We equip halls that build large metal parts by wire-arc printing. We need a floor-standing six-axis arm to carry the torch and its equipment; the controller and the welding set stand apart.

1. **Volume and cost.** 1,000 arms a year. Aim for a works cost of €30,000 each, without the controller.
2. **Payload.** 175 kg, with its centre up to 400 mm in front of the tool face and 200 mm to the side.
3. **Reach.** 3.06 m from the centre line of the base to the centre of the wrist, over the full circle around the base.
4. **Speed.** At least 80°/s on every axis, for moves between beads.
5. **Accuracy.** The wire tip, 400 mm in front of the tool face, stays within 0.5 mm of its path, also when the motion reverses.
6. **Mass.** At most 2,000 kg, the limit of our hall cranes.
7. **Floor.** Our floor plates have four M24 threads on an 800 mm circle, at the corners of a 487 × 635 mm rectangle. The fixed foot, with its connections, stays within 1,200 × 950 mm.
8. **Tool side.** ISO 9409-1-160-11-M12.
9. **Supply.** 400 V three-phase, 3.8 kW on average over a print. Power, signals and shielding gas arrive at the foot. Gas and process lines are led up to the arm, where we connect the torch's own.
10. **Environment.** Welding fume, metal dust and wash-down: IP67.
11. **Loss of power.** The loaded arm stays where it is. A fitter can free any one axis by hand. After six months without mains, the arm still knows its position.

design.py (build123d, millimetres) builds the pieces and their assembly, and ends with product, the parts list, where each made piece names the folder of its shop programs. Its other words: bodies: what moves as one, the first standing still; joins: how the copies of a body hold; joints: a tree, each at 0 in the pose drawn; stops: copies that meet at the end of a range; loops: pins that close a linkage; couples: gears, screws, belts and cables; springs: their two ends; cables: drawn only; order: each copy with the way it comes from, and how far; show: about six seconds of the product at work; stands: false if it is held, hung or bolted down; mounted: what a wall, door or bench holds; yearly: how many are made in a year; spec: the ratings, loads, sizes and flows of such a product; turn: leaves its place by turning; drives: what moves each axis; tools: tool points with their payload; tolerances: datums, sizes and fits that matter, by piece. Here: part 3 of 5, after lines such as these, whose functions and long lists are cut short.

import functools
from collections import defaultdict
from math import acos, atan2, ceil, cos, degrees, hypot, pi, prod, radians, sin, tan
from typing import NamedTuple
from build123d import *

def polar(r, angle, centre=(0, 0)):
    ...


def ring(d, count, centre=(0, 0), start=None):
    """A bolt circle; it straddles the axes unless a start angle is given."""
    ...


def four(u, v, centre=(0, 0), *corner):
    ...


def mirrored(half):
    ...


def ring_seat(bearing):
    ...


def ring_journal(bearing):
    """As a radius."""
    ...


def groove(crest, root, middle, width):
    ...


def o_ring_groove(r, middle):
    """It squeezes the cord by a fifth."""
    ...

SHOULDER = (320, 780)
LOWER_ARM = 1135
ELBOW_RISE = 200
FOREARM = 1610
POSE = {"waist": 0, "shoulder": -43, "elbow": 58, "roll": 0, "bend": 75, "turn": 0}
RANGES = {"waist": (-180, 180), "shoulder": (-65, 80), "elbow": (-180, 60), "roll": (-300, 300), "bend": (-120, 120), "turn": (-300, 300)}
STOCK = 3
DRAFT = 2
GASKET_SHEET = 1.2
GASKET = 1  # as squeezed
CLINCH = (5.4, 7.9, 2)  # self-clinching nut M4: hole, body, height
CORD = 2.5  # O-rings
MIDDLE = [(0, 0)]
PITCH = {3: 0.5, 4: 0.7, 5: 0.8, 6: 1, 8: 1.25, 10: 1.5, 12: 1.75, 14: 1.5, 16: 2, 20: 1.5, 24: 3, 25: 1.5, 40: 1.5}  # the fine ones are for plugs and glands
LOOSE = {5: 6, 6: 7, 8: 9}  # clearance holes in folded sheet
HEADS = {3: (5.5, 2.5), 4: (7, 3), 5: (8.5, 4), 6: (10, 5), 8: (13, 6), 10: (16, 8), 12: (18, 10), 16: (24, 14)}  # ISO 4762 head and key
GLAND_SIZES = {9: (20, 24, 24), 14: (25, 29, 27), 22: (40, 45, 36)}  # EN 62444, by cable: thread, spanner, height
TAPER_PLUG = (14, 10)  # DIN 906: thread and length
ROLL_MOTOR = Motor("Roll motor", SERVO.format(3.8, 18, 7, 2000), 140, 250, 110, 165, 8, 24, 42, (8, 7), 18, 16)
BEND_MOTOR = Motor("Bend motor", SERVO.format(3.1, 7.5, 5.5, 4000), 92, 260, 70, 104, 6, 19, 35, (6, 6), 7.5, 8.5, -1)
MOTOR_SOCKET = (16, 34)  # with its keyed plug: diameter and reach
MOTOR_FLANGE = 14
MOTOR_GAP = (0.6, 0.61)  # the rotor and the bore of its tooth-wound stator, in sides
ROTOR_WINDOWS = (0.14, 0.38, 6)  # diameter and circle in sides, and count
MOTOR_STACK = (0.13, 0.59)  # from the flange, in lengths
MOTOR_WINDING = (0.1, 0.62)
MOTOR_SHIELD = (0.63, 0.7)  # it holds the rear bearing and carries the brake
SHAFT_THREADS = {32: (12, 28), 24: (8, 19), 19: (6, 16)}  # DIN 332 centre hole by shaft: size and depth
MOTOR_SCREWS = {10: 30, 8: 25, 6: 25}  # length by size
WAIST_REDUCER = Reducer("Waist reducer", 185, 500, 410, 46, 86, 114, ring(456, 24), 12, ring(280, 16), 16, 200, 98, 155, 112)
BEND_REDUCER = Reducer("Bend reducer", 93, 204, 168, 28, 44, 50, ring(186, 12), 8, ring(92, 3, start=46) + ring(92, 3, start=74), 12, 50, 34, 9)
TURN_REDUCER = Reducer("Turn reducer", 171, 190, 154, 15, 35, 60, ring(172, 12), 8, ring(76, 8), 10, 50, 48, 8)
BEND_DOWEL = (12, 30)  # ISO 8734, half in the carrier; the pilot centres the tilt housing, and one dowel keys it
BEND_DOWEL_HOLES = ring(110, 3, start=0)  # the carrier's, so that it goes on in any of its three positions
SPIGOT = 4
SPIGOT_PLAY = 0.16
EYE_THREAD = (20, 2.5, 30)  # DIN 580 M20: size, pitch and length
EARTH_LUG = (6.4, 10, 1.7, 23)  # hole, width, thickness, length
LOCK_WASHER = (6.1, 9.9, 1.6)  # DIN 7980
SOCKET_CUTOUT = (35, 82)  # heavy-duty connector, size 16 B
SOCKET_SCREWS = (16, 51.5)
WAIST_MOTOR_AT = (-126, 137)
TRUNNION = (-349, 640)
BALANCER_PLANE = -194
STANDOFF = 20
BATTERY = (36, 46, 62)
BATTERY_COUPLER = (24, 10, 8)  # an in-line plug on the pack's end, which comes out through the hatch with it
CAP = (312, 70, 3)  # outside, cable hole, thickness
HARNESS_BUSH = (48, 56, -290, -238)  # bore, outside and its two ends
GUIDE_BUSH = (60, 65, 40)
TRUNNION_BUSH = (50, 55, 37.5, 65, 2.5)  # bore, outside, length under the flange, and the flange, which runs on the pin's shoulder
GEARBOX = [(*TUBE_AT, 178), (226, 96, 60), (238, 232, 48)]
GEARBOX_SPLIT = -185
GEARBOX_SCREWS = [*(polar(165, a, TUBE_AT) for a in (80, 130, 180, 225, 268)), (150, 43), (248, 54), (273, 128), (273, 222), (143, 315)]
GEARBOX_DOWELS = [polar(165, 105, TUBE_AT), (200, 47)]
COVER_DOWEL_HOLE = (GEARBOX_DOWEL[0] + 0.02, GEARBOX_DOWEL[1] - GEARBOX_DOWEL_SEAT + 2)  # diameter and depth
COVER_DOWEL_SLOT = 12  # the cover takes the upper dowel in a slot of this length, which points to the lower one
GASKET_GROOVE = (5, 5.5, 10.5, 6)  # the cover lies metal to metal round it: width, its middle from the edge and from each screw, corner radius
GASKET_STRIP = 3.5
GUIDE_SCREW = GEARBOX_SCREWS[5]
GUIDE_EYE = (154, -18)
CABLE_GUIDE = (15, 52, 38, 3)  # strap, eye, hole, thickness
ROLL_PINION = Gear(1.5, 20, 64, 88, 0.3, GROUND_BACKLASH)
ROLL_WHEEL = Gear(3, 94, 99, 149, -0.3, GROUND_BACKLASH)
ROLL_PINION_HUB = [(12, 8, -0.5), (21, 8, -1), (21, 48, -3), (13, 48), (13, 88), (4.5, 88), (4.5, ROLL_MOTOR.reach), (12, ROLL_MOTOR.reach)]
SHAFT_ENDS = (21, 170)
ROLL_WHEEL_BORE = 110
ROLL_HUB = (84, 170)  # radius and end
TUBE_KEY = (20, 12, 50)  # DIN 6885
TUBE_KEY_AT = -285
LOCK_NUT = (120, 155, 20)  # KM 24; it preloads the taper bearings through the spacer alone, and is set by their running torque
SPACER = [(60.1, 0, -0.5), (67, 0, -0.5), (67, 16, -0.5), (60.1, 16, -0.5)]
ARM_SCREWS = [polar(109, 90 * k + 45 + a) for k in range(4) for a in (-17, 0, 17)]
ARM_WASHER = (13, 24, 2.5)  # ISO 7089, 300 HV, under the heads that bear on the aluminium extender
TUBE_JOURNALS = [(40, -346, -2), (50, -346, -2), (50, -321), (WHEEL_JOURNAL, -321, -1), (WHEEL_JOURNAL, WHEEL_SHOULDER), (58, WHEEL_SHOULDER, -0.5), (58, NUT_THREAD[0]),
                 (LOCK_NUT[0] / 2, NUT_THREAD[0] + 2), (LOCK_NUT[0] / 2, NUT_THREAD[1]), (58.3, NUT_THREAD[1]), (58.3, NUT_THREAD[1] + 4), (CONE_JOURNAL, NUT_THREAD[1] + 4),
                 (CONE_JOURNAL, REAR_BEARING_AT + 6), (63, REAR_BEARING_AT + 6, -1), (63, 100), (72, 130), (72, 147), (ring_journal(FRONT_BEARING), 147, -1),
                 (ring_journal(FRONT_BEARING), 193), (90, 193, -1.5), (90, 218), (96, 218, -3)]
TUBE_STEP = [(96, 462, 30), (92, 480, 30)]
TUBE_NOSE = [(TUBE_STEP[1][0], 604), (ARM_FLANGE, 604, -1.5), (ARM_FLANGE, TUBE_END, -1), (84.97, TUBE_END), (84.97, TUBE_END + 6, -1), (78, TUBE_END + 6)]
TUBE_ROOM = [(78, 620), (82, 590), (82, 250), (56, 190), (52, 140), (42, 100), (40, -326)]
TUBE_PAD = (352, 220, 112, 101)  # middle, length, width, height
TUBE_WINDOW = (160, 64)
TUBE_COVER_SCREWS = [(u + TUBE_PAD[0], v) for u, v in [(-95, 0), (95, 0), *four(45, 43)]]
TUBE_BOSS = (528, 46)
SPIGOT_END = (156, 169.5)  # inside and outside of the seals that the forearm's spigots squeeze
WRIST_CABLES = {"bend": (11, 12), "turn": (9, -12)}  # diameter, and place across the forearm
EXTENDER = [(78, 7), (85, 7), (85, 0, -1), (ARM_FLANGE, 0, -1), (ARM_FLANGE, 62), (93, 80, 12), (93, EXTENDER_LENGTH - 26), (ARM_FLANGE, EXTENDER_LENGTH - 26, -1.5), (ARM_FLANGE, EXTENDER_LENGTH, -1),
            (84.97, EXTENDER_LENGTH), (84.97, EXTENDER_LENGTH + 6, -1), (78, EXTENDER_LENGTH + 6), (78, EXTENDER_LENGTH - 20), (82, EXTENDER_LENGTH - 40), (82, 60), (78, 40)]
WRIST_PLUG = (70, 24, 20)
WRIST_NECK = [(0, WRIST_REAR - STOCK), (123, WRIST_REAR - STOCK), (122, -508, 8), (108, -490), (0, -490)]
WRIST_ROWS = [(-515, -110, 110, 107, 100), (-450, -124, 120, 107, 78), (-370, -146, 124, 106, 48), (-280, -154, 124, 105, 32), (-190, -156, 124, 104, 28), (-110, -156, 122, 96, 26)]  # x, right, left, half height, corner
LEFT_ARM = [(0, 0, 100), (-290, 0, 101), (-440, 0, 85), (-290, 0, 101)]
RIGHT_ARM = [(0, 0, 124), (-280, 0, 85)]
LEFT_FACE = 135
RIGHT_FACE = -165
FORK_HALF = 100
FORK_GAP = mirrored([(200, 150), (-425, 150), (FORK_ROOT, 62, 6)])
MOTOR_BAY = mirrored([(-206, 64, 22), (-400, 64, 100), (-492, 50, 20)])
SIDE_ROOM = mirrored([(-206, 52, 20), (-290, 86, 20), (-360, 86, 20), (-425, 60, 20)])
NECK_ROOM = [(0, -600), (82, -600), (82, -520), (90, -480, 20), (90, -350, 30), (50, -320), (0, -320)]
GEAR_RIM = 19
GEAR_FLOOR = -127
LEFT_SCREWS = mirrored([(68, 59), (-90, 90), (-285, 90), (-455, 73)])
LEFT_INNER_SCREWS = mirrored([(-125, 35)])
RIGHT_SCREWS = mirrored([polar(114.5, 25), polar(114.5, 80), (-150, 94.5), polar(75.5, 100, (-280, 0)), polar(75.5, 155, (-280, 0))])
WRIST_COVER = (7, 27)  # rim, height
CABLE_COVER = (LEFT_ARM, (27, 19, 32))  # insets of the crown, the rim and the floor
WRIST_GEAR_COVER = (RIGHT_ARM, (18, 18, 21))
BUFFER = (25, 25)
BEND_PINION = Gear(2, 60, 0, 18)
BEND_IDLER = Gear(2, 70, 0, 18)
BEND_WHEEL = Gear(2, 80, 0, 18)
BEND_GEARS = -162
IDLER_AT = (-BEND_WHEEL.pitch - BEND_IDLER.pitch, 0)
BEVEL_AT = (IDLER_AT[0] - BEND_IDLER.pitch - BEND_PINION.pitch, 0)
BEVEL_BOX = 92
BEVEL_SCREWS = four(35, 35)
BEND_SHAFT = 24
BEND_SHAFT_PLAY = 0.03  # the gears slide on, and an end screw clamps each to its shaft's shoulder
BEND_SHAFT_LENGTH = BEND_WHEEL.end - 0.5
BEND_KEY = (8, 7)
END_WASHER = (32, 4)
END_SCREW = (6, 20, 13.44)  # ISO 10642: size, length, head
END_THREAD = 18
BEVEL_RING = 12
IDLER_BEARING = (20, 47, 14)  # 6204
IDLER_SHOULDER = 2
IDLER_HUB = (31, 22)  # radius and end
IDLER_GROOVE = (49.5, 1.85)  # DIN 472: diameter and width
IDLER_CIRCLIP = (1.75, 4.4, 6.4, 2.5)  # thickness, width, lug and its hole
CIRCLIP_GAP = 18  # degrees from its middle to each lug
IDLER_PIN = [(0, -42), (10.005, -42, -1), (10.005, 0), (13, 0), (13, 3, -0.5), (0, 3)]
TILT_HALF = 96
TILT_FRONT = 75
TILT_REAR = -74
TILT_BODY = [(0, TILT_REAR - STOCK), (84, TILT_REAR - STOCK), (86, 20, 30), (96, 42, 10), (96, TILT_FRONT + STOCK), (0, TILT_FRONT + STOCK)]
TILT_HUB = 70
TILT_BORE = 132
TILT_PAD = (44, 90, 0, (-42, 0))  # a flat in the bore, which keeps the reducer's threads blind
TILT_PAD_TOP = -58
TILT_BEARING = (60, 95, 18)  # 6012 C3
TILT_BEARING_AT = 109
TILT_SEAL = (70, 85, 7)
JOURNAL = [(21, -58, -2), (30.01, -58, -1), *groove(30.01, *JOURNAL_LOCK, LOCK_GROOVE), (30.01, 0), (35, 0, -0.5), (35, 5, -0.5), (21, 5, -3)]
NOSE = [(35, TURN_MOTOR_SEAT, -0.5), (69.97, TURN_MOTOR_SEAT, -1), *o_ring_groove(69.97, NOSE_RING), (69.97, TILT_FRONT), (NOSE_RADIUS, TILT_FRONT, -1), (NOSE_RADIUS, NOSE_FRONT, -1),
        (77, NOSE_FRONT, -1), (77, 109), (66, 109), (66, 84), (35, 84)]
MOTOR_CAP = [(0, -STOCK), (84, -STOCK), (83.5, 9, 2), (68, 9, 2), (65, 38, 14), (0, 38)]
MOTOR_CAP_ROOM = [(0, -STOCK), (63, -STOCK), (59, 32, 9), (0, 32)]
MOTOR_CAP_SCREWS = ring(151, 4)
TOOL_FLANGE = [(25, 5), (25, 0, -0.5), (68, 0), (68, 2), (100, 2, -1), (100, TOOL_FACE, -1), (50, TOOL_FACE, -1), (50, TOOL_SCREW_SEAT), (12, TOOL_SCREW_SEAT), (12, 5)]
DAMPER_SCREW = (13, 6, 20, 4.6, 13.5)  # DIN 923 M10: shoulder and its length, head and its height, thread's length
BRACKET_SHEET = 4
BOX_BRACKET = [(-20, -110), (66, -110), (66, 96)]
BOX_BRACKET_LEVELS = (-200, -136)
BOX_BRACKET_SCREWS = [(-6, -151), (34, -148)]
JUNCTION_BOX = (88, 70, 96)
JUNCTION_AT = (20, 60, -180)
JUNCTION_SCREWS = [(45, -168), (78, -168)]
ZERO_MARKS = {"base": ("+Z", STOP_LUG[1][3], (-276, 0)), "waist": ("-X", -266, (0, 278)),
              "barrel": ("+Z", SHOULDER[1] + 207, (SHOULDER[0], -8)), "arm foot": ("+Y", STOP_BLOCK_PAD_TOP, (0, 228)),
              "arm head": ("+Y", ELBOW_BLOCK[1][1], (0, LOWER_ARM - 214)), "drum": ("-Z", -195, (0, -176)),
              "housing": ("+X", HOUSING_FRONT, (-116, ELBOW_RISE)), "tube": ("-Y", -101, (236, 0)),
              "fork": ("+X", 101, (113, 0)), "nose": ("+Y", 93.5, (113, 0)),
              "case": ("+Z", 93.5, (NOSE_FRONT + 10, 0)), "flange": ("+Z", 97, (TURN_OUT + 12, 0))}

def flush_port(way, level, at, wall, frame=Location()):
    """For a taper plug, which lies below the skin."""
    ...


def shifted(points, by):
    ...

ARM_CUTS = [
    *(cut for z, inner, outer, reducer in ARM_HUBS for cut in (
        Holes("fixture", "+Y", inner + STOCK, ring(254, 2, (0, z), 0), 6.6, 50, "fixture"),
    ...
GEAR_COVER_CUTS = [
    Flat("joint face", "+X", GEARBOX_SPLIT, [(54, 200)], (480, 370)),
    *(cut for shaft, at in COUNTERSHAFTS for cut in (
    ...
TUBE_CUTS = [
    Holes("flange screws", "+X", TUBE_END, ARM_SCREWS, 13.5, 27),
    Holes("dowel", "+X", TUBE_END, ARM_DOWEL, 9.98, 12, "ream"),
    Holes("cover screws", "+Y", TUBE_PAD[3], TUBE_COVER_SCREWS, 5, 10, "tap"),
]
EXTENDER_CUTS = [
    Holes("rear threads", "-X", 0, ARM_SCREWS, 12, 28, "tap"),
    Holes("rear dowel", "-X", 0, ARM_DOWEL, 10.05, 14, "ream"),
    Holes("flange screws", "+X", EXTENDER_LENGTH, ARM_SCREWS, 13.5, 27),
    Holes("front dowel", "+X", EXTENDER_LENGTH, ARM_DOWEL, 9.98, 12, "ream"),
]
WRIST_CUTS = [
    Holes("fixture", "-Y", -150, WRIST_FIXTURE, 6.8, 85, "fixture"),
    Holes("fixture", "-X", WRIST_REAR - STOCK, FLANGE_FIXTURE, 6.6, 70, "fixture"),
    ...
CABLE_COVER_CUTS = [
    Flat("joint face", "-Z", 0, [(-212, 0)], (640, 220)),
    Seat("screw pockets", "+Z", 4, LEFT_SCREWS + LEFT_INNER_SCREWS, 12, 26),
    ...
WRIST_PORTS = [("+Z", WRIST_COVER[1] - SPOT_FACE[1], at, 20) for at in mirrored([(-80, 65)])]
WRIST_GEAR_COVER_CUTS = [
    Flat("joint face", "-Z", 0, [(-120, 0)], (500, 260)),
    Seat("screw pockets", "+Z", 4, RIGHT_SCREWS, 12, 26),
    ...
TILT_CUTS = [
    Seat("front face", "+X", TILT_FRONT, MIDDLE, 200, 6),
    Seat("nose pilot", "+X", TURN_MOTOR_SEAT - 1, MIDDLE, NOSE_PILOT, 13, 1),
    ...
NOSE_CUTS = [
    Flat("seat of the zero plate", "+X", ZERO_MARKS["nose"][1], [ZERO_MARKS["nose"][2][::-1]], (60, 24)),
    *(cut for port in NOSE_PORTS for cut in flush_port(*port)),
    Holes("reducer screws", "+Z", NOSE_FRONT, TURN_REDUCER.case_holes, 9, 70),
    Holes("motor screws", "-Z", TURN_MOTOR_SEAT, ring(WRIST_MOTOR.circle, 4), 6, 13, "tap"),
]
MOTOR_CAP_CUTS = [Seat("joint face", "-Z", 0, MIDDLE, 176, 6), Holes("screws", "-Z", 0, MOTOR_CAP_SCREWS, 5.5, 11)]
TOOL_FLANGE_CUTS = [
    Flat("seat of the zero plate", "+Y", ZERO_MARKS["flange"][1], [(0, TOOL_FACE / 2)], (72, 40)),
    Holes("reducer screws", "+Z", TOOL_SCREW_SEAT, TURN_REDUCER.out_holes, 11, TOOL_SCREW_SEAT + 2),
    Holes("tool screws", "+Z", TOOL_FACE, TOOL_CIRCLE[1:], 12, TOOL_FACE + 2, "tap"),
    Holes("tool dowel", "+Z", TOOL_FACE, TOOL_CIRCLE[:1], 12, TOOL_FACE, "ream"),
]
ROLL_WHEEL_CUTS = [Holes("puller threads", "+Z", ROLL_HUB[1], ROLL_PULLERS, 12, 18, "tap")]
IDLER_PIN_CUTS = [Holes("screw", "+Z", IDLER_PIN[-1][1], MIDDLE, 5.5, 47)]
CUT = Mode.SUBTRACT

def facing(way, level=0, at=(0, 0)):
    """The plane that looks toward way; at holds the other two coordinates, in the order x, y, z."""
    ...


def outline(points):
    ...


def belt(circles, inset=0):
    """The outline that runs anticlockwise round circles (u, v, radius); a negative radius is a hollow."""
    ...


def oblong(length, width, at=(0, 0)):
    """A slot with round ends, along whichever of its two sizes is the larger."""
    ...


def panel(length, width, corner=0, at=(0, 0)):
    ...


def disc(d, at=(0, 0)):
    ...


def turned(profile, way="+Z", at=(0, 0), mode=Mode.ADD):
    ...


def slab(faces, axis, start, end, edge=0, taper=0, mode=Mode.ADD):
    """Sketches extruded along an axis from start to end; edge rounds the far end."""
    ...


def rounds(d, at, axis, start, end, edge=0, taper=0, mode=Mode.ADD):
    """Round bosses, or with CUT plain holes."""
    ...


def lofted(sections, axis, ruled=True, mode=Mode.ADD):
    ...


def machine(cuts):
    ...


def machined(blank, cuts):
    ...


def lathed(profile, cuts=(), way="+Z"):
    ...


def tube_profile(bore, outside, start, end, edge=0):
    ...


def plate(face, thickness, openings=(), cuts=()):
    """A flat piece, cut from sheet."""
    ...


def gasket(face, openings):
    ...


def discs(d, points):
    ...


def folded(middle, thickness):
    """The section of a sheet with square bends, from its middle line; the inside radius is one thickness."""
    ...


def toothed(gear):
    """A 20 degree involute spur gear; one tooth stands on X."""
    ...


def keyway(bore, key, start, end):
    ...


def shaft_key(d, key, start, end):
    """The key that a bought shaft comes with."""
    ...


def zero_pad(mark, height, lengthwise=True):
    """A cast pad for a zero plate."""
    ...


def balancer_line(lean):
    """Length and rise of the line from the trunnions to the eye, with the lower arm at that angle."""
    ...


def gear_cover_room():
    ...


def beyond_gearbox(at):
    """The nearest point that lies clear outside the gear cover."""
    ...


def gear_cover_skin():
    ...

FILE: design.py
def gasket_line(grown=0):
    """The middle of the gear cover's groove, which passes inside every screw and dowel."""
    _, inset, around, corner = GASKET_GROOVE
    line = belt(GEARBOX, inset + corner)
    for at in GEARBOX_SCREWS + GEARBOX_DOWELS:
        line -= belt([(*at, around + corner), (*beyond_gearbox(at), around + 2 * corner)])
    return line.face().outer_wire().offset_2d(corner + grown)


def gasket_band(width):
    return Face(gasket_line(width / 2), [gasket_line(-width / 2)])


def dowel_slot(grown=0):
    (u, v), (y, z) = GEARBOX_DOWELS
    return Pos(u, v) * Rot(0, 0, degrees(atan2(z - v, y - u))) * oblong(COVER_DOWEL_SLOT + 2 * grown, COVER_DOWEL_HOLE[0] + 2 * grown)


def make_gear_cover():
    blank, band = gear_cover_skin() - gear_cover_room(), gasket_band(GASKET_GROOVE[0])
    with BuildPart() as cover:
        add(blank)
        machine(GEAR_COVER_CUTS)
        slab(band, "X", GEARBOX_SPLIT, GEARBOX_SPLIT - GASKET, mode=CUT)
        slab(dowel_slot(), "X", GEARBOX_SPLIT, GEARBOX_SPLIT - COVER_DOWEL_HOLE[1], mode=CUT)
    return cover.part


def make_gear_gasket():
    return gasket(gasket_band(GASKET_STRIP), [])


def make_cable_guide():
    strap, eye, hole, thickness = CABLE_GUIDE
    with BuildPart() as guide:
        slab([belt([(*GUIDE_SCREW, strap / 2), (*GUIDE_EYE, strap / 2)]), disc(eye, GUIDE_EYE)], "Z", 0, thickness)
        slab([disc(8.5, GUIDE_SCREW), disc(hole, GUIDE_EYE)], "Z", 0, thickness, mode=CUT)
    return guide.part


def make_roll_pinion():
    with BuildPart() as pinion:
        turned(ROLL_PINION_HUB)
        toothed(ROLL_PINION)
        rounds(2 * ROLL_PINION_HUB[5][0], MIDDLE, "Z", ROLL_PINION.start, ROLL_PINION.end, mode=CUT)
        keyway(ROLL_MOTOR.shaft, ROLL_MOTOR.key, 8, ROLL_MOTOR.reach - 2)
    return pinion.part


def countershaft_profile(shaft):
    journal, (start, end) = ring_journal(shaft.bearing), SHAFT_ENDS
    return [(0, start), (journal, start, -1), (journal, shaft.body[0][1]), *shaft.body, (journal, shaft.body[-1][1]), (journal, end, -1), (0, end)]


def make_countershaft(shaft):
    width, height, length = shaft.key
    with BuildPart() as piece:
        turned(countershaft_profile(shaft))
        toothed(shaft.pinion)
        slab(oblong(width, length, (0, shaft.key_at)), "X", shaft.bore / 2 - 0.6 * height, shaft.bore, mode=CUT)
    return piece.part


def wheel_bore(gear, bore, hub=None):
    r, end = bore / 2, hub[1] if hub else gear.end
    return [(r + 0.5, gear.start), (r, gear.start + 0.5), (r, end - 0.5), (r + 0.5, end)]


def keyed_wheel(gear, bore, key, hub=None, cuts=()):
    hole = wheel_bore(gear, bore, hub)
    end = hole[-1][1]
    with BuildPart() as wheel:
        toothed(gear)
        if hub:
            turned([(0, gear.end), (hub[0], gear.end), (*hub, -1), (0, end)])
        turned([(0, gear.start), *hole, (0, end)], mode=CUT)
        keyway(bore, key, gear.start, end)
        machine(cuts)
    return wheel.part


def make_counter_wheel(shaft):
    return keyed_wheel(shaft.wheel, shaft.bore, shaft.key, shaft.hub)


def make_roll_wheel():
    return keyed_wheel(ROLL_WHEEL, ROLL_WHEEL_BORE, TUBE_KEY, ROLL_HUB, ROLL_WHEEL_CUTS)


def make_spacer():
    return lathed(SPACER)


def make_box_bracket():
    with BuildPart() as bracket:
        slab(folded(BOX_BRACKET, BRACKET_SHEET), "Z", *BOX_BRACKET_LEVELS)
        rounds(LOOSE[8], BOX_BRACKET_SCREWS, "Y", -120, -100, mode=CUT)
        rounds(LOOSE[6], JUNCTION_SCREWS, "X", 60, 80, mode=CUT)
    return bracket.part


# Forearm

def tube_skin(profile):
    middle, length, width, height = TUBE_PAD
    with BuildPart() as tube:
        turned(profile, "+X")
        slab(oblong(length + 8, width + 8, (middle, 0)), "Y", 60, height, 3, 5)
        rounds(TUBE_BOSS[1] + 6, [(TUBE_BOSS[0], 0)], "Y", 85, height + 2, 3, 10)
        zero_pad("tube", 12, lengthwise=False)
    return tube.part


def tube_room():
    (tail, rear, _), (nose, front) = TUBE_JOURNALS[0], TUBE_NOSE[-1]
    with BuildPart() as room:
        turned([(0, front + 66), (nose, front + 60), *TUBE_ROOM, (tail, rear - 60), (0, rear - 63)], "+X")
        slab(oblong(*TUBE_WINDOW, (TUBE_PAD[0], 0)), "Y", 50, TUBE_PAD[3] + 30, taper=DRAFT)
    return room.part


def make_forearm_tube():
    tail, rear, edge = TUBE_JOURNALS[0]
    with BuildPart() as tube:
        add(tube_skin([(0, rear + tail - edge), (tail - edge, rear), *TUBE_JOURNALS[1:], *TUBE_STEP, *TUBE_NOSE[:-1], (0, TUBE_NOSE[-1][1])]))
        add(tube_room(), mode=CUT)
        slab(oblong(TUBE_KEY[2], TUBE_KEY[0], (TUBE_KEY_AT, 0)), "Y", ROLL_WHEEL_BORE / 2 - 0.6 * TUBE_KEY[1], 70, mode=CUT)
        machine(TUBE_CUTS)
    return tube.part


def make_tube_cover():
    return plate(oblong(TUBE_PAD[1] - 8, TUBE_PAD[2] - 8, (TUBE_PAD[0], 0)), 3, discs(5.5, TUBE_COVER_SCREWS))


def make_tube_gasket():
    return gasket(oblong(TUBE_PAD[1] - 8, TUBE_PAD[2] - 8, (TUBE_PAD[0], 0)), [oblong(*TUBE_WINDOW, (TUBE_PAD[0], 0)), *discs(5.5, TUBE_COVER_SCREWS)])


def make_extender():
    return lathed(EXTENDER, EXTENDER_CUTS, "+X")


def make_cable_seal():
    """A wall across the forearm, with a cuff round each cable"""
    with BuildPart() as seal:
        rounds(SPIGOT_END[1], MIDDLE, "Z", 0, GASKET_SHEET)
        rounds(SPIGOT_END[0] - 2, MIDDLE, "Z", 0, 4, 1)
        for d, y in WRIST_CABLES.values():
            rounds(d + 7, [(y, 0)], "Z", 0, 16, 1, DRAFT)
            rounds(d - 0.5, [(y, 0)], "Z", 0, 16, mode=CUT)
    return seal.part


def make_spigot_gasket():
    return gasket(disc(SPIGOT_END[1]), [disc(SPIGOT_END[0])])


# Wrist

@functools.cache
def wrist_housing_skin():
    with BuildPart() as wrist:
        lofted([(panel(left - right, 2 * half, corner, ((left + right) / 2, 0)), x) for x, right, left, half, corner in WRIST_ROWS], "X", ruled=False)
        turned(WRIST_NECK, "+X")
        slab(belt(LEFT_ARM), "Y", LEFT_FACE + STOCK, 40)
        slab(belt(RIGHT_ARM), "Y", RIGHT_FACE - STOCK, -FORK_HALF, 6)
        slab(outline(FORK_GAP), "Y", -FORK_HALF, FORK_HALF, mode=CUT)
        zero_pad("fork", 8, lengthwise=False)
    return wrist.part


def wrist_housing_room():
    with BuildPart() as room:
        slab(outline(MOTOR_BAY), "Y", LEFT_FACE + 30, -60, 8)
        slab(panel(136, 126, 22, BEVEL_AT), "Y", 0, -FORK_HALF - 3, 4)
        slab(panel(90, 90, 12, BEVEL_AT), "Y", -FORK_HALF - 6, STOCK - FORK_HALF, mode=CUT)
        turned(NECK_ROOM, "+X")
        slab(outline(SIDE_ROOM), "Y", 0, -96, 12)
        slab(belt(RIGHT_ARM, GEAR_RIM), "Y", RIGHT_FACE - 30, GEAR_FLOOR, 2)
        turned([(0, GEAR_FLOOR + 2), (30, GEAR_FLOOR + 2), (24, -157, 3), (14, -159), (13.5, BEND_GEARS - 2 - STOCK), (0, BEND_GEARS - 2 - STOCK)], "+Y", IDLER_AT, CUT)
        rounds(BEND_REDUCER.body - 2 * STOCK, MIDDLE, "Y", GEAR_FLOOR - 5, 20 - FORK_HALF)
        rounds(TILT_SEAL[1] - 2 * STOCK, MIDDLE, "Y", FORK_HALF - 20, LEFT_FACE + 30)
    return room.part


def make_wrist_housing():
    return machined(wrist_housing_skin() - wrist_housing_room(), WRIST_CUTS)


def wrist_cover_skin(circles, insets):
    rim, height = WRIST_COVER
    with BuildPart() as cover:
        lofted([(belt(circles), -STOCK), (belt(circles, 0.5), rim), (belt(circles, insets[0]), height)], "Z")
        fillet(cover.faces().sort_by(Axis.Z)[-1].edges(), 6)
    return cover.part


def wrist_cover_room(circles, insets, bosses=()):
    height = WRIST_COVER[1] - 6
    with BuildPart() as room:
        lofted([(belt(circles, insets[1]), -STOCK), (belt(circles, insets[2]), height)], "Z")
        fillet(room.faces().sort_by(Axis.Z)[-1].edges(), 3)
        if bosses:
            rounds(26, bosses, "Z", height + 2, -STOCK, taper=4, mode=CUT)
    return room.part


def make_cable_cover():
    return machined(wrist_cover_skin(*CABLE_COVER) - wrist_cover_room(*CABLE_COVER, LEFT_INNER_SCREWS), CABLE_COVER_CUTS)


def wrist_gear_room():
    with BuildPart() as room:
        add(wrist_cover_room(*WRIST_GEAR_COVER))
        rounds(38, [port[2] for port in WRIST_PORTS], "Z", WRIST_COVER[1], WRIST_COVER[1] - 14, 2, 12, CUT)
    return room.part


def make_wrist_gear_cover():
    return machined(wrist_cover_skin(*WRIST_GEAR_COVER) - wrist_gear_room(), WRIST_GEAR_COVER_CUTS)


def make_cable_gasket():
    return gasket(belt(LEFT_ARM), [outline(MOTOR_BAY), disc(TILT_BEARING[1] + 10), *discs(7, LEFT_SCREWS + LEFT_INNER_SCREWS)])


def make_wrist_gear_gasket():
    return gasket(belt(RIGHT_ARM), [belt(RIGHT_ARM, GEAR_RIM), *discs(7, RIGHT_SCREWS)])


def make_bend_pinion():
    return keyed_wheel(BEND_PINION, BEND_SHAFT, BEND_KEY)


def make_bend_wheel():
    return keyed_wheel(BEND_WHEEL, BEND_SHAFT, BEND_KEY)


def idler_bore():
    seat, (root, width) = ring_seat(IDLER_BEARING) / 2, IDLER_GROOVE
    return [*wheel_bore(BEND_IDLER, 2 * seat - 6)[:2], (seat - 3, IDLER_SHOULDER), (seat, IDLER_SHOULDER),
            *groove(seat, root / 2, IDLER_SHOULDER + IDLER_BEARING[2] + width / 2, width), *wheel_bore(BEND_IDLER, 2 * seat, IDLER_HUB)[2:]]


def make_bend_idler():
    with BuildPart() as idler:
        toothed(BEND_IDLER)
        turned([(0, BEND_IDLER.end), (IDLER_HUB[0], BEND_IDLER.end), (*IDLER_HUB, -1), (0, IDLER_HUB[1])])
        turned([(0, BEND_IDLER.start), *idler_bore(), (0, IDLER_HUB[1])], mode=CUT)
    return idler.part


def make_idler_pin():
    return lathed(IDLER_PIN, IDLER_PIN_CUTS)


@functools.cache
def tilt_housing_skin():
    with BuildPart() as tilt:
        turned(TILT_BODY, "+X")
        turned(mirrored([(0, TILT_HALF + STOCK), (TILT_HUB - 2, TILT_HALF + STOCK), (TILT_HUB, 20)]), "+Y")
    return tilt.part


def tilt_housing_room():
    with BuildPart() as room:
        rounds(TILT_BORE, MIDDLE, "X", TILT_REAR - 40, TILT_FRONT + 40)
        rounds(54, MIDDLE, "Y", 0, TILT_HALF + 30)
        slab(panel(*TILT_PAD), "Y", -TILT_BORE / 2 - 1, TILT_PAD_TOP, taper=30, mode=CUT)
    return room.part


def make_tilt_housing():
    return machined(tilt_housing_skin() - tilt_housing_room(), TILT_CUTS)


def make_tilt_journal():
    return lathed(JOURNAL)


def journal_spacer_profile():
    return tube_profile(TILT_BEARING[0] + 0.05, TILT_SEAL[0], 0, TILT_BEARING_AT - TILT_HALF, 1)


def make_journal_spacer():
    return lathed(journal_spacer_profile())


def make_nose():
    return lathed(NOSE, NOSE_CUTS)


def make_motor_cap():
    return machined(lathed(MOTOR_CAP) - lathed(MOTOR_CAP_ROOM), MOTOR_CAP_CUTS)


def make_cap_gasket():
    return gasket(disc(2 * MOTOR_CAP[1][0]), [disc(TILT_BORE), *discs(5.5, MOTOR_CAP_SCREWS)])

def make_tool_flange():
    return lathed(TOOL_FLANGE, TOOL_FLANGE_CUTS)


# Bought servomotors: the flange lies on z = 0 and the shaft points to +z

def motor_section(motor, inset=0):
    half, diagonal = 0.485 * motor.side - inset, motor.circle / 2 - HEADS[motor.screw][0] / 2 - 1.5 - inset
    return panel(2 * half, 2 * half, diagonal * 2 ** 0.5 - 2 * half)


def motor_ring(motor, bore, outside, start, end):
    """A ring inside a motor: its diameters in sides, its place in lengths."""
    return tube_profile(bore * motor.side, outside * motor.side, -start * motor.length, -end * motor.length)


def make_motor_case(motor):
    side, length = motor.side, motor.length
    with BuildPart() as case:
        slab(panel(side, side, 0.07 * side), "Z", 0, -MOTOR_FLANGE)
        slab(motor_section(motor), "Z", -MOTOR_FLANGE, -0.78 * length)
        flute = slab([oblong(0.16 * side, 0.56 * length, (y * side, -0.44 * length)) for y in (-0.15, 0.15)], "X", 0.45 * side, side, mode=Mode.PRIVATE)
        add([Rot(0, 0, 90 * k) * flute for k in range(4)], mode=CUT)
        turned(grooved([(0, 0), (motor.pilot / 2 - 0.02, 0)], motor.pilot / 2 - 0.02, 4, [(motor.pilot / 2 - 0.02, 8, -0.5), (0, 8)]))
        for bore, start, end in ((0.23, -0.1, 0.8), (0.42, 0.02, 0.8), (0.86, 0.09, MOTOR_SHIELD[0]), (0.86, MOTOR_SHIELD[1], 0.8)):
            turned(motor_ring(motor, 0, bore, start, end), mode=CUT)
        rounds(1.1 * motor.screw, ring(motor.circle, 4), "Z", 0, -MOTOR_FLANGE, mode=CUT)
    return case.part


def plug_mouth(motor):
    """Where the cable leaves an angled socket's plug: along the motor's axis, and beside it."""
    return motor.socket * MOTOR_SOCKET[1] - 0.88 * motor.length, motor.side / 2 + 7


def make_motor_hood(motor):
    level, (mouth, beside) = -0.88 * motor.length, plug_mouth(motor)
    with BuildPart() as hood:
        slab(motor_section(motor, -0.5), "Z", -0.78 * motor.length, -motor.length, 0.03 * motor.side)
        if motor.socket:
            rounds(MOTOR_SOCKET[0] - 4, [(0, level)], "X", 0.45 * motor.side, beside)
            rounds(MOTOR_SOCKET[0], [(beside, 0)], "Z", level - 7 * motor.socket, mouth, 2)
        else:
            slab(panel(0.44 * motor.side, 0.15 * motor.length, 4, (0, level)), "X", 0.45 * motor.side, 0.51 * motor.side, 1)  # gland plate
            rounds(0.15 * motor.side, [(y * motor.side, level) for y in (-0.1, 0.1)], "X", 0.45 * motor.side, 0.56 * motor.side, 2)  # cable glands
        turned(motor_ring(motor, 0, 0.86, 0.7, 0.97), mode=CUT)
    return hood.part


def make_motor_rotor(motor):
    window, circle, count = ROTOR_WINDOWS
    with BuildPart() as rotor:
        turned(motor_ring(motor, 0, 0.22, 0, 0.96))
        turned(motor_ring(motor, 0, MOTOR_GAP[0], *MOTOR_STACK))
        rounds(window * motor.side, ring(circle * motor.side, count), "Z", *(-level * motor.length for level in MOTOR_STACK), mode=CUT)
        turned(tube_profile(0, motor.shaft - 0.02, -1, motor.reach, 1))
        shaft_key(motor.shaft, motor.key, 14, motor.reach - 4)
        size, depth = SHAFT_THREADS[motor.shaft]
        rounds(size, MIDDLE, "Z", motor.reach, motor.reach - depth - 1, mode=CUT)
    return rotor.part


def make_motor_stator(motor):
    with BuildPart() as stator:
        turned(motor_ring(motor, MOTOR_GAP[1], 0.86, *MOTOR_STACK))
        turned(motor_ring(motor, 0.63, 0.8, *MOTOR_WINDING))
    return stator.part


def make_motor_bearing(motor):
    return lathed(raceways(0.22 * motor.side + 0.06, 0.42 * motor.side, 0.07 * motor.length))


def make_motor_brake(motor):
    with BuildPart() as brake:
        turned(motor_ring(motor, 0.23, 0.78, MOTOR_SHIELD[1], 0.88))
        turned(motor_ring(motor, 0.66, 0.8, 0.73, 0.76), mode=CUT)
    return brake.part


def make_motor_resolver(motor):
    return lathed(motor_ring(motor, 0.23, 0.45, 0.88, 0.96))


def grooved(before, r, z, after):
    """A spigot's profile with the groove for an O-ring at z."""
    return [*before, *o_ring_groove(r, z), *after]


def raceways(bore, outside, width):
    a, b = (2 * bore + outside) / 6, (bore + 2 * outside) / 6
    side = [(bore / 2, 0), (a, 0), (a, width / 6), (b, width / 6), (b, 0), (outside / 2, 0)]
    return [*side, *((r, width - z) for r, z in side[::-1])]


# Bought cycloidal reducers: the output face lies on z = 0 and the motor is toward +z

def crank_circle(reducer):
    return reducer.body * (0.54 if reducer.bore else 0.45)


def planet_radius(reducer):
    return crank_circle(reducer) / 2 - (reducer.bore / 2 + 12 if reducer.bore else 14 if reducer.body < 200 else 18)


def planet_levels(reducer):
    return reducer.height + 2, reducer.height + (12 if reducer.body < 200 else 18)


def make_reducer_case(reducer):
    r, flange, height = (reducer.body - SPIGOT_PLAY) / 2, reducer.flange / 2, reducer.height
    collar = [(r, reducer.flange_from), (flange, reducer.flange_from, -1), (flange, reducer.flange_to, -1), (r, reducer.flange_to)]
    start, end = [(0.87 * r, 3), (r, 3, -1)], [(r, height, -1), (0.87 * r, height)]
    with BuildPart() as case:
        turned(grooved(start, r, seal_level(reducer), collar + end) if reducer is BEND_REDUCER else grooved(start + collar, r, seal_level(reducer), end))
        if reducer is BEND_REDUCER:  # a bridge carries its input shaft; the output screws pass its windows
            bridge = planet_levels(reducer)[1] + 0.5
            turned([(0.87 * r, height), (r - 2, height), (r - 2, bridge + 3), (14.04, bridge + 3), (14.04, bridge), (0.87 * r, bridge)])
            rounds(48, ring(92, 3, start=60 - POSE["bend"]), "Z", bridge, bridge + 3, mode=CUT)
        if reducer is TURN_REDUCER:  # the flat for a zero plate
            slab(panel(80, 10, 0, (0, -ZERO_MARKS["case"][1] - 5)), "Z", 0, height, mode=CUT)
        rounds(1.125 * reducer.case_screw, reducer.case_holes, "Z", reducer.flange_from, reducer.flange_to, mode=CUT)
    return case.part


def seal_level(reducer):
    return reducer.flange_from - 10 if reducer is BEND_REDUCER else reducer.flange_to + 10


def make_reducer_carrier(reducer):
    d, height, spigot = reducer.body, reducer.height, (reducer.spigot - SPIGOT_PLAY) / 2
    with BuildPart() as carrier:
        turned([(0, -SPIGOT), (spigot, -SPIGOT, -0.5), (spigot, 0), (0.43 * d, 0), (0.43 * d, 0.12 * height), (0.38 * d, 0.12 * height), (0.38 * d, 0.38 * height), (0, 0.38 * height)])
        rounds(0.22 * d, ring(0.52 * d, 3), "Z", 0.38 * height, 0.76 * height)
        rounds(0.76 * d, MIDDLE, "Z", 0.76 * height, height)
        rounds(0.1 * d, ring(crank_circle(reducer), 3, start=0), "Z", 0.32 * height, height, mode=CUT)
        rounds(reducer.bore or 0.12 * d, MIDDLE, "Z", -SPIGOT if reducer.bore else 0.5 * height, height, mode=CUT)
        if reducer is BEND_REDUCER:
            rounds(1.125 * reducer.out_screw, reducer.out_holes, "Z", 0, height, mode=CUT)
            rounds(BEND_DOWEL[0], BEND_DOWEL_HOLES, "Z", 0, BEND_DOWEL[1] / 2 + 0.5, mode=CUT)
        else:
            rounds(reducer.out_screw, reducer.out_holes, "Z", 0, out_thread(reducer) + 1, mode=CUT)
    return carrier.part


def out_thread(reducer):
    return 1.6 * reducer.out_screw


def make_reducer_bearing(reducer):
    return lathed(raceways(0.76 * reducer.body, 0.87 * (reducer.body - SPIGOT_PLAY) - 0.08, 0.22 * reducer.height))


def make_reducer_disc(reducer):
    d = reducer.body
    openings = [disc(reducer.bore + 4 if reducer.bore else 0.16 * d), *discs(0.14 * d, ring(crank_circle(reducer), 3, start=0)), *discs(0.23 * d, ring(0.52 * d, 3))]
    return plate(disc(0.86 * d), 0.17 * reducer.height, openings)


def make_reducer_crank(reducer):
    with BuildPart() as crank:
        rounds(0.1 * reducer.body, MIDDLE, "Z", 0.32 * reducer.height, planet_levels(reducer)[1])
        rounds(0.14 * reducer.body, MIDDLE, "Z", 0.39 * reducer.height, 0.75 * reducer.height)
        rounds(2 * planet_radius(reducer) - 0.6, MIDDLE, "Z", *planet_levels(reducer))
    return crank.part


def make_centre_gear():
    low, high = planet_levels(WAIST_REDUCER)
    bore, wheel = WAIST_REDUCER.bore / 2, hypot(*WAIST_MOTOR_AT) - 18.3
    return lathed([(bore, low - 2), (bore + 12, low - 2), (bore + 12, high + 3), (wheel, high + 3), (wheel, high + 17), (bore, high + 17)])


def input_tip(reducer):
    return planet_levels(reducer)[1] + 2 if reducer.bore else 0.78 * reducer.height


def gear_stub(shoulder):
    """The end of a shaft that carries a gear of axis 5, with its key and the thread for its end screw."""
    end = shoulder + BEND_SHAFT_LENGTH
    turned(tube_profile(0, BEND_SHAFT - BEND_SHAFT_PLAY, shoulder - 1, end, 0.5))
    shaft_key(BEND_SHAFT, BEND_KEY, shoulder + 0.5, end - 1)
    rounds(END_SCREW[0], MIDDLE, "Z", end, end - END_THREAD - 1, mode=CUT)


def make_reducer_input(reducer, motor):
    """The input gear, bored and keyed for the motor's shaft; without a motor it ends in a keyed shaft."""
    low, high = planet_levels(reducer)
    seat, gear = reducer.height + reducer.to_motor, 28 if reducer.body < 200 else 36
    with BuildPart() as shaft:
        if reducer.bore:
            rounds(gear, MIDDLE, "Z", input_tip(reducer), seat - 12)
        else:
            rounds(gear, MIDDLE, "Z", low, high + 4)
            rounds(0.12 * reducer.body - 0.08, MIDDLE, "Z", input_tip(reducer), low)
        if motor:
            rounds(1.45 * motor.shaft, MIDDLE, "Z", high + (19 if reducer.bore else 3), seat - 12)
            rounds(motor.shaft, MIDDLE, "Z", seat - motor.reach, seat, mode=CUT)
            keyway(motor.shaft, motor.key, seat - motor.reach + 2, seat)
            rounds(1.1 * SHAFT_THREADS[motor.shaft][0], MIDDLE, "Z", 0, seat, mode=CUT)
        else:
            rounds(0.11 * reducer.body, MIDDLE, "Z", 0.7 * reducer.height, low)
            rounds(0.15 * reducer.body, MIDDLE, "Z", 0.7 * reducer.height, 0.758 * reducer.height)  # its circlip
            gear_stub(high + 4)
    return shaft.part


def make_bevel_case():
    """The right-angle gearbox: its output points to +z from the mounting face, and the motor sits on -x."""
    half = BEVEL_BOX / 2
    with BuildPart() as case:
        slab(panel(BEVEL_BOX, BEVEL_BOX, 4), "Z", 0, -FORK_HALF - half)
        turned(grooved([(0, -2), (29.98, -2)], 29.98, BEVEL_RING, [(29.98, 55, -1), (0, 55)]))
        rounds(30.08, MIDDLE, "Z", 56, -FORK_HALF + 16, mode=CUT)
        rounds(BEND_MOTOR.pilot, [(0, -FORK_HALF)], "X", -half, 9 - half, mode=CUT)
        rounds(32.08, [(0, -FORK_HALF)], "X", -half, 16, mode=CUT)
        rounds(8, BEVEL_SCREWS, "Z", 0, -19, mode=CUT)
        rounds(6, ring(BEND_MOTOR.circle, 4, (0, -FORK_HALF)), "X", -half, 15 - half, mode=CUT)
    return case.part


def make_bevel_output():
    with BuildPart() as shaft:
        rounds(30, MIDDLE, "Z", 16.5 - FORK_HALF, -BEND_GEARS - FORK_HALF)
        gear_stub(-BEND_GEARS - FORK_HALF)
    return shaft.part


def make_bevel_input():
    with BuildPart() as sleeve:
        rounds(32, MIDDLE, "Z", 12, BEVEL_BOX / 2 + 15)
        rounds(BEND_MOTOR.shaft - 0.03, MIDDLE, "Z", 0, BEND_MOTOR.reach, mode=CUT)
        keyway(BEND_MOTOR.shaft, BEND_MOTOR.key, 0, BEND_MOTOR.reach - 2)
    return sleeve.part


# Other bought parts

@functools.cache
def make_screw(d, length):
    head, key = HEADS[d]
    with BuildPart() as screw:
        turned([(0, -length), (d / 2, -length, -min(0.12 * d, 0.6)), (d / 2, 0), (head / 2, 0), (head / 2, d, -0.09 * d), (0, d)])
        slab(outline(ring(key / cos(pi / 6), 6)), "Z", d, 0.45 * d, mode=CUT)
    return screw.part


def make_end_screw():
    d, length, head = END_SCREW
    with BuildPart() as screw:
        turned([(0, -length), (d / 2, -length, -0.6), (d / 2, (d - head) / 2), (head / 2, 0), (0, 0)])
        slab(outline(ring(4 / cos(pi / 6), 6)), "Z", 0, -2.5, mode=CUT)
    return screw.part


def make_end_washer():
    (outside, thickness), hole = END_WASHER, 1.1 * END_SCREW[0]
    return lathed([(hole / 2, 0), (outside / 2, 0), (outside / 2, thickness, -1), (hole / 2, thickness, (hole - END_SCREW[2]) / 2)])


def make_set_screw():
    with BuildPart() as screw:
        turned([(0, -40), (4, -40, -0.6), (4, 0), (0, 0)])
        slab(outline(ring(4 / cos(pi / 6), 6)), "Z", 0, -15.6, mode=CUT)
    return screw.part


def make_shoulder_screw():
    shoulder, length, head, height, threaded = DAMPER_SCREW
    with BuildPart() as screw:
        turned([(0, -threaded), (5, -threaded, -0.6), (5, 0), (shoulder / 2, 0), (shoulder / 2, length), (head / 2, length), (head / 2, length + height, -1), (0, length + height)])
        slab(panel(head, 2.5), "Z", length + height, length + height / 2, mode=CUT)
    return screw.part


def make_clinch_nut():
    hole, body, height = CLINCH
    return lathed([(2, -0.9), (hole / 2, -0.9), (hole / 2, 0), (body / 2, 0), (body / 2, height), (2, height)])


def make_earth_lug():
    hole, width, thickness, length = EARTH_LUG
    with BuildPart() as lug:
        slab(belt([(0, 0, width / 2), (0, -length / 2, 2.5)]), "Z", 0, thickness)
        rounds(5.5, [(0, 2.8)], "Y", -10, width / 2 - length)
        rounds(hole, MIDDLE, "Z", 0, thickness, mode=CUT)
    return lug.part


def make_lock_washer():
    return lathed(tube_profile(*LOCK_WASHER[:2], 0, LOCK_WASHER[2]))


def make_arm_washer():
    return lathed(tube_profile(*ARM_WASHER[:2], 0, ARM_WASHER[2]))


def make_circlip():
    (thickness, width, lug, hole), outside = IDLER_CIRCLIP, IDLER_GROOVE[0]
    lugs = mirrored([polar((outside - lug) / 2 - 0.2, CIRCLIP_GAP)])
    with BuildPart() as clip:
        turned(tube_profile(outside - 2 * width, outside, 0, thickness))
        slab(outline([(0, 0), *mirrored([polar(outside, CIRCLIP_GAP)])]), "Z", 0, thickness, mode=CUT)
        rounds(lug, lugs, "Z", 0, thickness)
        rounds(hole, lugs, "Z", 0, thickness, mode=CUT)
    return clip.part


def make_harness_bush():
    return lathed(tube_profile(*HARNESS_BUSH, 1.5))


def make_wrist_plug():
    length, width, height = WRIST_PLUG
    with BuildPart() as plug:
        slab(panel(length, width, 3), "Z", 0, height, 2)
        slab(panel(18, 8, 1), "Z", height, height + 3)  # its latch
    return plug.part


def make_sealing_ring():
    return lathed(tube_profile(8.2, 14, 0, 1))


def make_grommet():
    r, sheet = CAP[1] / 2, CAP[2]
    return lathed([(r - 4, -3, 2), (r + 5, -3, 1), (r + 5, 0), (r, 0), (r, sheet), (r + 5, sheet), (r + 5, sheet + 3, 1), (r - 4, sheet + 3, 2)])


def make_dowel(d, length):
    return lathed(tube_profile(0, d, 0, length, d / 10))


def make_key(width, height, length):
    return plate(oblong(length - 0.1, width), height)


def make_inner_ring(bore, outside, width):
    return lathed(tube_profile(bore, bore + 0.32 * (outside - bore), 0, width, 0.3))


def make_outer_ring(bore, outside, width):
    """With its rolling elements, which lie back from the faces."""
    inner, race = (bore + 0.32 * (outside - bore)) / 2 + 0.04, (outside - 0.3 * (outside - bore)) / 2
    return lathed([(inner, 1), (race, 1), (race, 0), (outside / 2, 0, -0.3), (outside / 2, width, -0.3), (race, width), (race, width - 1), (inner, width - 1)])


def make_shaft_seal(shaft, outside, width):
    r, room = shaft / 2, (outside - shaft) / 2
    section = [(0.25, 0), (0.93, 0), (1, 0.1), (1, 1), (0.75, 1), (0.75, 0.3), (0.4, 0.3), (0.4, 0.9), (0.25, 0.95), (0, 0.75), (0, 0.68), (0.2, 0.3)]
    return lathed([(r + a * room, b * width) for a, b in section])


def make_o_ring(bore):
    with BuildPart() as seal:
        Torus(bore / 2 + CORD / 2, CORD / 2)
    return seal.part


def make_trunnion_bush():
    bore, outside, length, flange, thickness = TRUNNION_BUSH
    return lathed([(bore / 2 + 0.02, -length), (outside / 2, -length, -0.5), (outside / 2, 0), (flange / 2, 0), (flange / 2, thickness), (bore / 2 + 0.02, thickness, -0.5)])


def make_guide_bush():
    bore, outside, length = GUIDE_BUSH
    return lathed(tube_profile(bore + 0.04, outside, 0, length, 0.5))


def make_lock_nut():
    bore, outside, width = LOCK_NUT
    with BuildPart() as nut:
        turned([(bore / 2, 0), (outside / 2 - 8, 0), (outside / 2, 4), (outside / 2, width, -1), (bore / 2, width)])
        slab([panel(12, 12, 0, at) for at in ring(outside, 4, start=0)], "Z", 0, width, mode=CUT)
    return nut.part


def make_piston_nut():
    return plate(outline(ring(36 / cos(pi / 6), 6)), 21.5, [disc(24)])


def make_eye_bolt():
    d, _, length = EYE_THREAD
    with BuildPart() as bolt:  # DIN 580 M20
        turned([(0, -length), (d / 2, -length, -1.5), (d / 2, 0), (20, 0), (20, 6), (4.5, 14), (0, 14)])
        with Locations(Location((0, 0, 35), (90, 0, 0))):
            Torus(28, 8)
    return bolt.part


def make_oil_plug():
    with BuildPart() as plug:  # DIN 908 M20 x 1.5
        turned([(0, -14), (10, -14, -1), (10, 0), (12.5, 0), (12.5, 4, -0.5), (0, 4)])
        slab(outline(ring(10 / cos(pi / 6), 6)), "Z", 4, -3.5, mode=CUT)
    return plug.part


def make_taper_plug(d, length):
    with BuildPart() as plug:
        turned([(0, -length), (d / 2, -length, -1), (d / 2, 0), (0, 0)])
        slab(outline(ring(d / 2 / cos(pi / 6), 6)), "Z", 0, -5, mode=CUT)
    return plug.part


def make_buffer():
    return lathed([(0, -12), (4, -12, -0.6), (4, 0), (BUFFER[0] / 2, 0), (BUFFER[0] / 2, BUFFER[1], 4), (0, BUFFER[1])])


def make_standoff():
    with BuildPart() as post:
        slab(outline(ring(7 / cos(pi / 6), 6)), "Z", 0, STANDOFF)
        rounds(4, MIDDLE, "Z", 0, -5)
        rounds(4, MIDDLE, "Z", STANDOFF, STANDOFF - 11, mode=CUT)
    return post.part


def make_harness_socket():
    with BuildPart() as socket:  # heavy-duty connector, size 16 B, with its two locking levers
        slab(panel(43, 113, 4), "Z", 0, 5)
        slab(panel(43, 93, 5), "Z", 5, 29, 1)
        slab([panel(56, 14, 3, (0, y)) for y in (-32, 32)], "Z", 12, 40, 2)
        slab(panel(34, 80, 3), "Z", 41, 18, mode=CUT)
        slab(panel(SOCKET_CUTOUT[0] - 1, SOCKET_CUTOUT[1] - 2, 3), "Z", 0, -22)
        rounds(4.5, four(*SOCKET_SCREWS), "Z", 0, 5, mode=CUT)
    return socket.part


def make_service_socket():
    return lathed([(0, -22), (10, -22), (10, 0), (14, 0), (14, 9, 2), (0, 9)])


def make_cable_gland(cable_d):
    d, spanner, height = GLAND_SIZES[cable_d]
    with BuildPart() as gland:
        turned([(0, -9), (d / 2, -9, -1), (d / 2, 0), (spanner / 2 - 1, 0), (spanner / 2 - 1, height, 5), (0, height)])
        for start, end in ((0, height / 6), (height / 3, 2 * height / 3)):
            slab(outline(ring(spanner / cos(pi / 6), 6)), "Z", start, end)
        rounds(cable_d, MIDDLE, "Z", -9, height, mode=CUT)
    return gland.part


def make_battery():
    return plate(panel(*BATTERY[:2], 8), BATTERY[2])


def make_battery_coupler():
    return plate(panel(*BATTERY_COUPLER[:2], 1), BATTERY_COUPLER[2])


def make_junction_box():
    length, width, height = JUNCTION_BOX
    with BuildPart() as box:
        slab(panel(length, height, 7), "Y", -width / 2, width / 2, 3)
        slab(panel(length - 28, height - 10, 4), "Y", 4 - width / 2, width / 2 - 4, mode=CUT)
        rounds(44, MIDDLE, "Y", 0, -width, mode=CUT)
        slab(panel(length - 30, width - 12, 6), "Z", 0, height, mode=CUT)
        rounds(6, shifted(JUNCTION_SCREWS, (-JUNCTION_AT[1], -JUNCTION_AT[2])), "X", length / 2, length / 2 - 13.5, mode=CUT)
    return box.part


# Where each link stands; the robot faces -x

FLOOR = Rot(0, 0, 180)
TURRET = FLOOR * Rot(0, 0, POSE["waist"])
LOWER = TURRET * Pos(SHOULDER[0], 0, SHOULDER[1]) * Rot(0, POSE["shoulder"], 0)
UPPER = LOWER * Pos(0, 0, LOWER_ARM) * Rot(0, POSE["elbow"], 0)
FORE = UPPER * Pos(0, 0, ELBOW_RISE) * Rot(POSE["roll"], 0, 0)
WRIST = FORE * Pos(FOREARM, 0, 0)
TILT = WRIST * Rot(0, POSE["bend"], 0)
TOOL = TILT * Rot(POSE["turn"], 0, 0)
EYE_REACH, BALANCER_RISE = balancer_line(POSE["shoulder"])
BALANCER = TURRET * Pos(TRUNNION[0], BALANCER_PLANE, TRUNNION[1]) * Rot(0, -BALANCER_RISE, 0)

PAINT = "#d4d7d9 paint"
RING_SHARES = {"inner ring": 0.28, "outer ring": 0.72}  # of a bearing's mass
PLACES, BODIES, BOUGHT, JOINS, JOINTS, COUPLES, ORDER = defaultdict(list), defaultdict(list), {}, [], [], [], []


def on(link, way, level, at=(0, 0), spin=0):
    return link * facing(way, level, at).location * Rot(0, 0, spin)


def axis_of(place, side=1):
    return list(Plane(place).z_dir * side)


def put(piece, body, place):
    """Adds a copy of a piece to a body, and gives its name."""
    PLACES[piece].append(place)
    BODIES[body].append(f"{piece}-{len(PLACES[piece])}")
    return BODIES[body][-1]


def step(steps, names, way, travel=80):
    steps.append({"put": names, "from": way, "travel": travel} if steps else {"put": names})


def fit(steps, piece, body, place, side=1, travel=80, join=None, way=None):
    """One copy, brought in along its own Z from that side; join is (copy, how)."""
    name = put(piece, body, place)
    step(steps, [name], way or axis_of(place, side), travel)
    if join:
        JOINS.append([name, *join])
    return name


def fit_group(steps, name, group, way, travel):
    steps += [{"group": name, "steps": group}, {"put": ["@" + name], "from": way, "travel": travel}]


def buy(piece, sold, material=None, finish=None, grams=None, threads=None):
    entry = {"bought": sold, "material": material, "finish": finish, "grams": grams and round(grams), "threads": threads}
    BOUGHT[piece] = {key: value for key, value in entry.items() if value}
    return piece


def thread(d, way, level, points, depth, male=False, pitch=None):
    planes = [facing(way, level, at) for at in points]
    return [{"male": male, "d": d, "pitch": pitch or PITCH[d], "from": list(p.origin), "to": list(p.origin - p.z_dir * depth)} for p in planes]


def screws(steps, d, length, body, link, way, level, points):
    """Class 12.9, set in threadlocker, which also seals the threads that go through a wall."""
    piece = buy(f"Screw M{d}x{length}", f"ISO4762 M{d}x{length}", finish="blackened steel" if d < 12 else "zinc steel")
    step(steps, [put(piece, body, on(link, way, level, at)) for at in points], axis_of(on(link, way, level)), length + 5)


def flange_screws(link, level, washer=None):
    """Each set of three comes in from the side, and then along the arm."""
    for k in range(0, len(ARM_SCREWS), 3):
        points = ARM_SCREWS[k:k + 3]
        path = [list((link * Pos(*move)).position - link.position) for move in ((-52, 0, 0), (0, *(1.4 * u for u in points[1])))]
        if washer:
            ORDER.append({"put": [put(washer, "forearm", on(link, "-X", level, at)) for at in points], "path": path})
        screws(ORDER, 12, 50, "forearm", link, "-X", level - ARM_WASHER[2] if washer else level, points)
        ORDER[-1] = {"put": ORDER[-1]["put"], "path": path}


def o_ring(steps, d, body, place, side=1, travel=40):
    bore = round(d - 1.6 * CORD)
    fit(steps, buy(f"O ring {bore}", f"ORING {bore}x{CORD}"), body, place, side, travel)


def face_rings(steps, recess, body, link, way, level, points):
    """O-rings in round recesses of a face."""
    bore = round(recess - 2 * CORD)
    piece = buy(f"O ring {bore}", f"ORING {bore}x{CORD}")
    step(steps, [put(piece, body, on(link, way, level, at) * Pos(0, 0, -0.4 * CORD)) for at in points], axis_of(on(link, way, level)))


def hardened_dowel(d, length):
    return buy(f"Dowel {d}x{length}", f"hardened dowel pin {d} m6 x {length}, steel, ISO 8734", "hardened steel", "ground steel", 0.0061 * d * d * length)


def set_screws(steps, body, link, tip, points):
    piece = buy("Set screw", "ISO4026 M8x40", finish="blackened steel")
    step(steps, [put(piece, body, on(link, "+Z", tip + 40, at)) for at in points], axis_of(link), 50)


def cable_gland(steps, cable_d, body, place):
    d, spanner, _ = GLAND_SIZES[cable_d]
    piece = buy(f"Cable gland M{d}", f"cable gland M{d} x 1.5, IP68, for a {cable_d} mm cable", "PA6", "grey plastic", spanner ** 2 / 36, thread(d, "+Z", 0, MIDDLE, 9, True))
    fit(steps, piece, body, place, travel=20)


def hinge(name, carrier, body, place, **more):
    JOINTS.append({"name": name, "type": "hinge", "on": carrier, "moves": body, "at": list(place.position), "axis": axis_of(place), **more})


def main_axis(name, carrier, body, place):
    hinge(name, carrier, body, place, range=[end - POSE[name] for end in RANGES[name]])


def bearing(steps, piece, sold, grams, place, side, inner, outer):
    """inner and outer are each (body, the copy that the ring is pressed on or in, or None if it floats)."""
    names = []
    for (part, share), (body, seat) in zip(RING_SHARES.items(), (inner, outer)):
        names.append(put(buy(f"{piece} {part}", sold, "bearing steel", "ground steel", grams * share), body, place))
        if seat:
            JOINS.append([names[-1], seat, "press"])
    step(steps, names, axis_of(place, side))


def roller_ring(steps, shaft, place, end, seat=None):
    """These bearings part. At the shaft's front (0) or rear (1) end, the inner ring is pressed on the shaft, or the outer ring with its rollers into seat."""
    sold, (bore, outside, width) = "cylindrical roller bearing {} C3, {} x {} x {}".format(shaft.rollers, *shaft.bearing), shaft.bearing
    part, body, side = ("outer ring", "upper arm", (1, -1)[end]) if seat else ("inner ring", f"{shaft.name.lower()} shaft", (-1, 1)[end])
    piece = buy(f"{shaft.name} bearing {part}", sold, "bearing steel", "ground steel", (outside ** 2 - bore ** 2) * width / 225 * RING_SHARES[part])
    fit(steps, piece, body, place * Pos(0, 0, SHAFT_ENDS[end] - end * width), side, join=(seat or f"{shaft.name} shaft-1", "press"))


def shaft_seal(steps, size, body, place, side, seat):
    piece = buy(f"Shaft seal {size[0]}", "rotary shaft seal {} x {} x {}, type A, nbr".format(*size), "rubber", "black rubber", size[0] * size[2] / 22)
    fit(steps, piece, body, place, side, join=(seat, "press"))


def parallel_key(piece, size):
    width, height, length = size
    return buy(piece, f"parallel key DIN6885 A {width} x {height} x {length}, steel C45", "steel C45", "steel", 0.00785 * width * height * (length - 0.215 * width))


def oil_plug(steps, body, link, way, level, at, wall, frame=Location()):
    piece = buy("Oil plug", "screw plug DIN908 M20x1.5, steel, hexagon socket 10, with sealing ring", "mild steel S235", "blackened steel", 42, thread(20, "+Z", 0, MIDDLE, 14, True))
    fit(steps, piece, body, on(link * frame, way, level, at), travel=20)


def taper_plugs(steps, body, link, ports, name="Taper plug", size=TAPER_PLUG):
    d, length = size
    piece = buy(name, f"taper screw plug DIN906 M{d}x1.5, steel, hexagon socket {d // 2}", "mild steel S235", "blackened steel", d * d / 20, thread(d, "+Z", 0, MIDDLE, length, True))
    for cut, *_ in (flush_port(*port) for port in ports):
        fit(steps, piece, body, on(link * cut.frame, cut.way, cut.level, cut.at[0]) * Pos(0, 0, -2.5), travel=20)


def motor(steps, kind, axis, body, place, spin=0, pinion=None, travel=120):
    """A servomotor with its O-ring and its pinion (piece, place, length beyond the shaft), brought in shaft first and screwed down."""
    part = lambda name, material, finish, share, threads=None: buy(f"{kind.name} {name}", kind.sold, material, finish, 1000 * kind.kg * share, threads)
    rotor, group, (size, depth) = place * Rot(0, 0, spin), [], SHAFT_THREADS[kind.shaft]
    names = [put(part("rotor", "steel and magnets", "ground steel", 0.22, thread(size, "+Z", kind.reach, MIDDLE, depth)), f"{axis} rotor", rotor),
             put(part("stator", "electrical steel and copper", "copper", 0.38), body, place),
             put(part("case", "aluminium", PAINT, 0.19), body, place),
             put(part("hood", "aluminium", PAINT, 0.04), body, place),
             put(part("brake", "steel", "blackened steel", 0.13), body, place),
             put(part("resolver", "steel and copper", "brass", 0.02), body, place),
             *(put(part("bearing", "bearing steel", "ground steel", 0.01), body, place * Pos(0, 0, -depth * kind.length)) for depth in (0.09, MOTOR_SHIELD[1]))]
    step(group, names, None)
    o_ring(group, kind.pilot, body, place * Pos(0, 0, 4))
    if pinion:
        fit(group, pinion[0], f"{axis} rotor", pinion[1] or rotor, way=axis_of(place))
        screws(group, size, 5 * ceil((pinion[2] + 1.5 * size) / 5), f"{axis} rotor", place, "+Z", kind.reach + pinion[2], MIDDLE)
    fit_group(steps, f"{axis} motor", group, axis_of(place, -1), travel)
    screws(steps, kind.screw, MOTOR_SCREWS[kind.screw], body, place, "-Z", -MOTOR_FLANGE, ring(kind.circle, 4))
    hinge(f"{axis} rotor", body, f"{axis} rotor", place)
    MOTORS[axis] = (kind, names[1], names[0])


def reducer(kind, driver, place, case_body, out_body, in_body, in_at=(0, 0), spin=0, turn=0):
    """The steps that make a reducer ready, and its input gear, which goes in with the motor if there is one."""
    sold = f"cycloidal reducer {kind.flange} mm, ratio {kind.ratio}, with main bearings, lip seal and input gear"
    part = lambda name, finish, share, threads=None: buy(f"{kind.name} {name}", sold, "hardened steel", finish, 1000 * kind.kg * share, threads)
    threads = None if kind is BEND_REDUCER else thread(kind.out_screw, "-Z", 0, kind.out_holes, out_thread(kind))
    out = place * Rot(0, 0, turn)
    shares = (0.35, 0.335, 0.004, 0.031, 0.067, 0.015) if kind.bore else (0.34, 0.37, 0.01, 0.033, 0.077, 0.02)
    stub = None if driver else thread(END_SCREW[0], "+Z", planet_levels(kind)[1] + 4 + BEND_SHAFT_LENGTH, MIDDLE, END_THREAD)
    gear = part("input gear", "ground steel", shares[2], stub), place * Pos(*in_at) * Rot(0, 0, spin), driver and kind.height + kind.to_motor - driver.reach - input_tip(kind)
    names = [put(part("case", PAINT, shares[0]), case_body, place),
             put(part("carrier", "steel", shares[1], threads), out_body, out),
             *(put(part("main bearing", "ground steel", shares[3]), out_body, out * Pos(0, 0, level * kind.height)) for level in (0.12, 0.77)),
             *(put(part("disc", "blackened steel", shares[4]), out_body, out * Pos(0, 0, level * kind.height)) for level in (0.395, 0.575)),
             *(put(part("crank", "ground steel", shares[5]), out_body, out * Pos(*at)) for at in ring(crank_circle(kind), 3, start=0))]
    if kind.bore:
        names.append(put(part("centre gear", "ground steel", 0.07), out_body, place))
    if not driver:
        names.append(put(gear[0], in_body, gear[1]))
    group = [{"put": names}]
    o_ring(group, kind.body, case_body, place * Pos(0, 0, seal_level(kind)), -1 if kind is BEND_REDUCER else 1)
    return group, gear


def geared(follows, drive, ratio, between, unit=False):
    COUPLES.append({"follows": follows, "drive": drive, "ratio": ratio, "between": between, **({"unit": True} if unit else {})})


def meshed(first, spin, second, toward):
    """How far the second gear is turned so that it meshes; toward is the direction from the first's centre to its own."""
    return toward + 180 + 180 / second.teeth + (toward - spin) * first.teeth / second.teeth
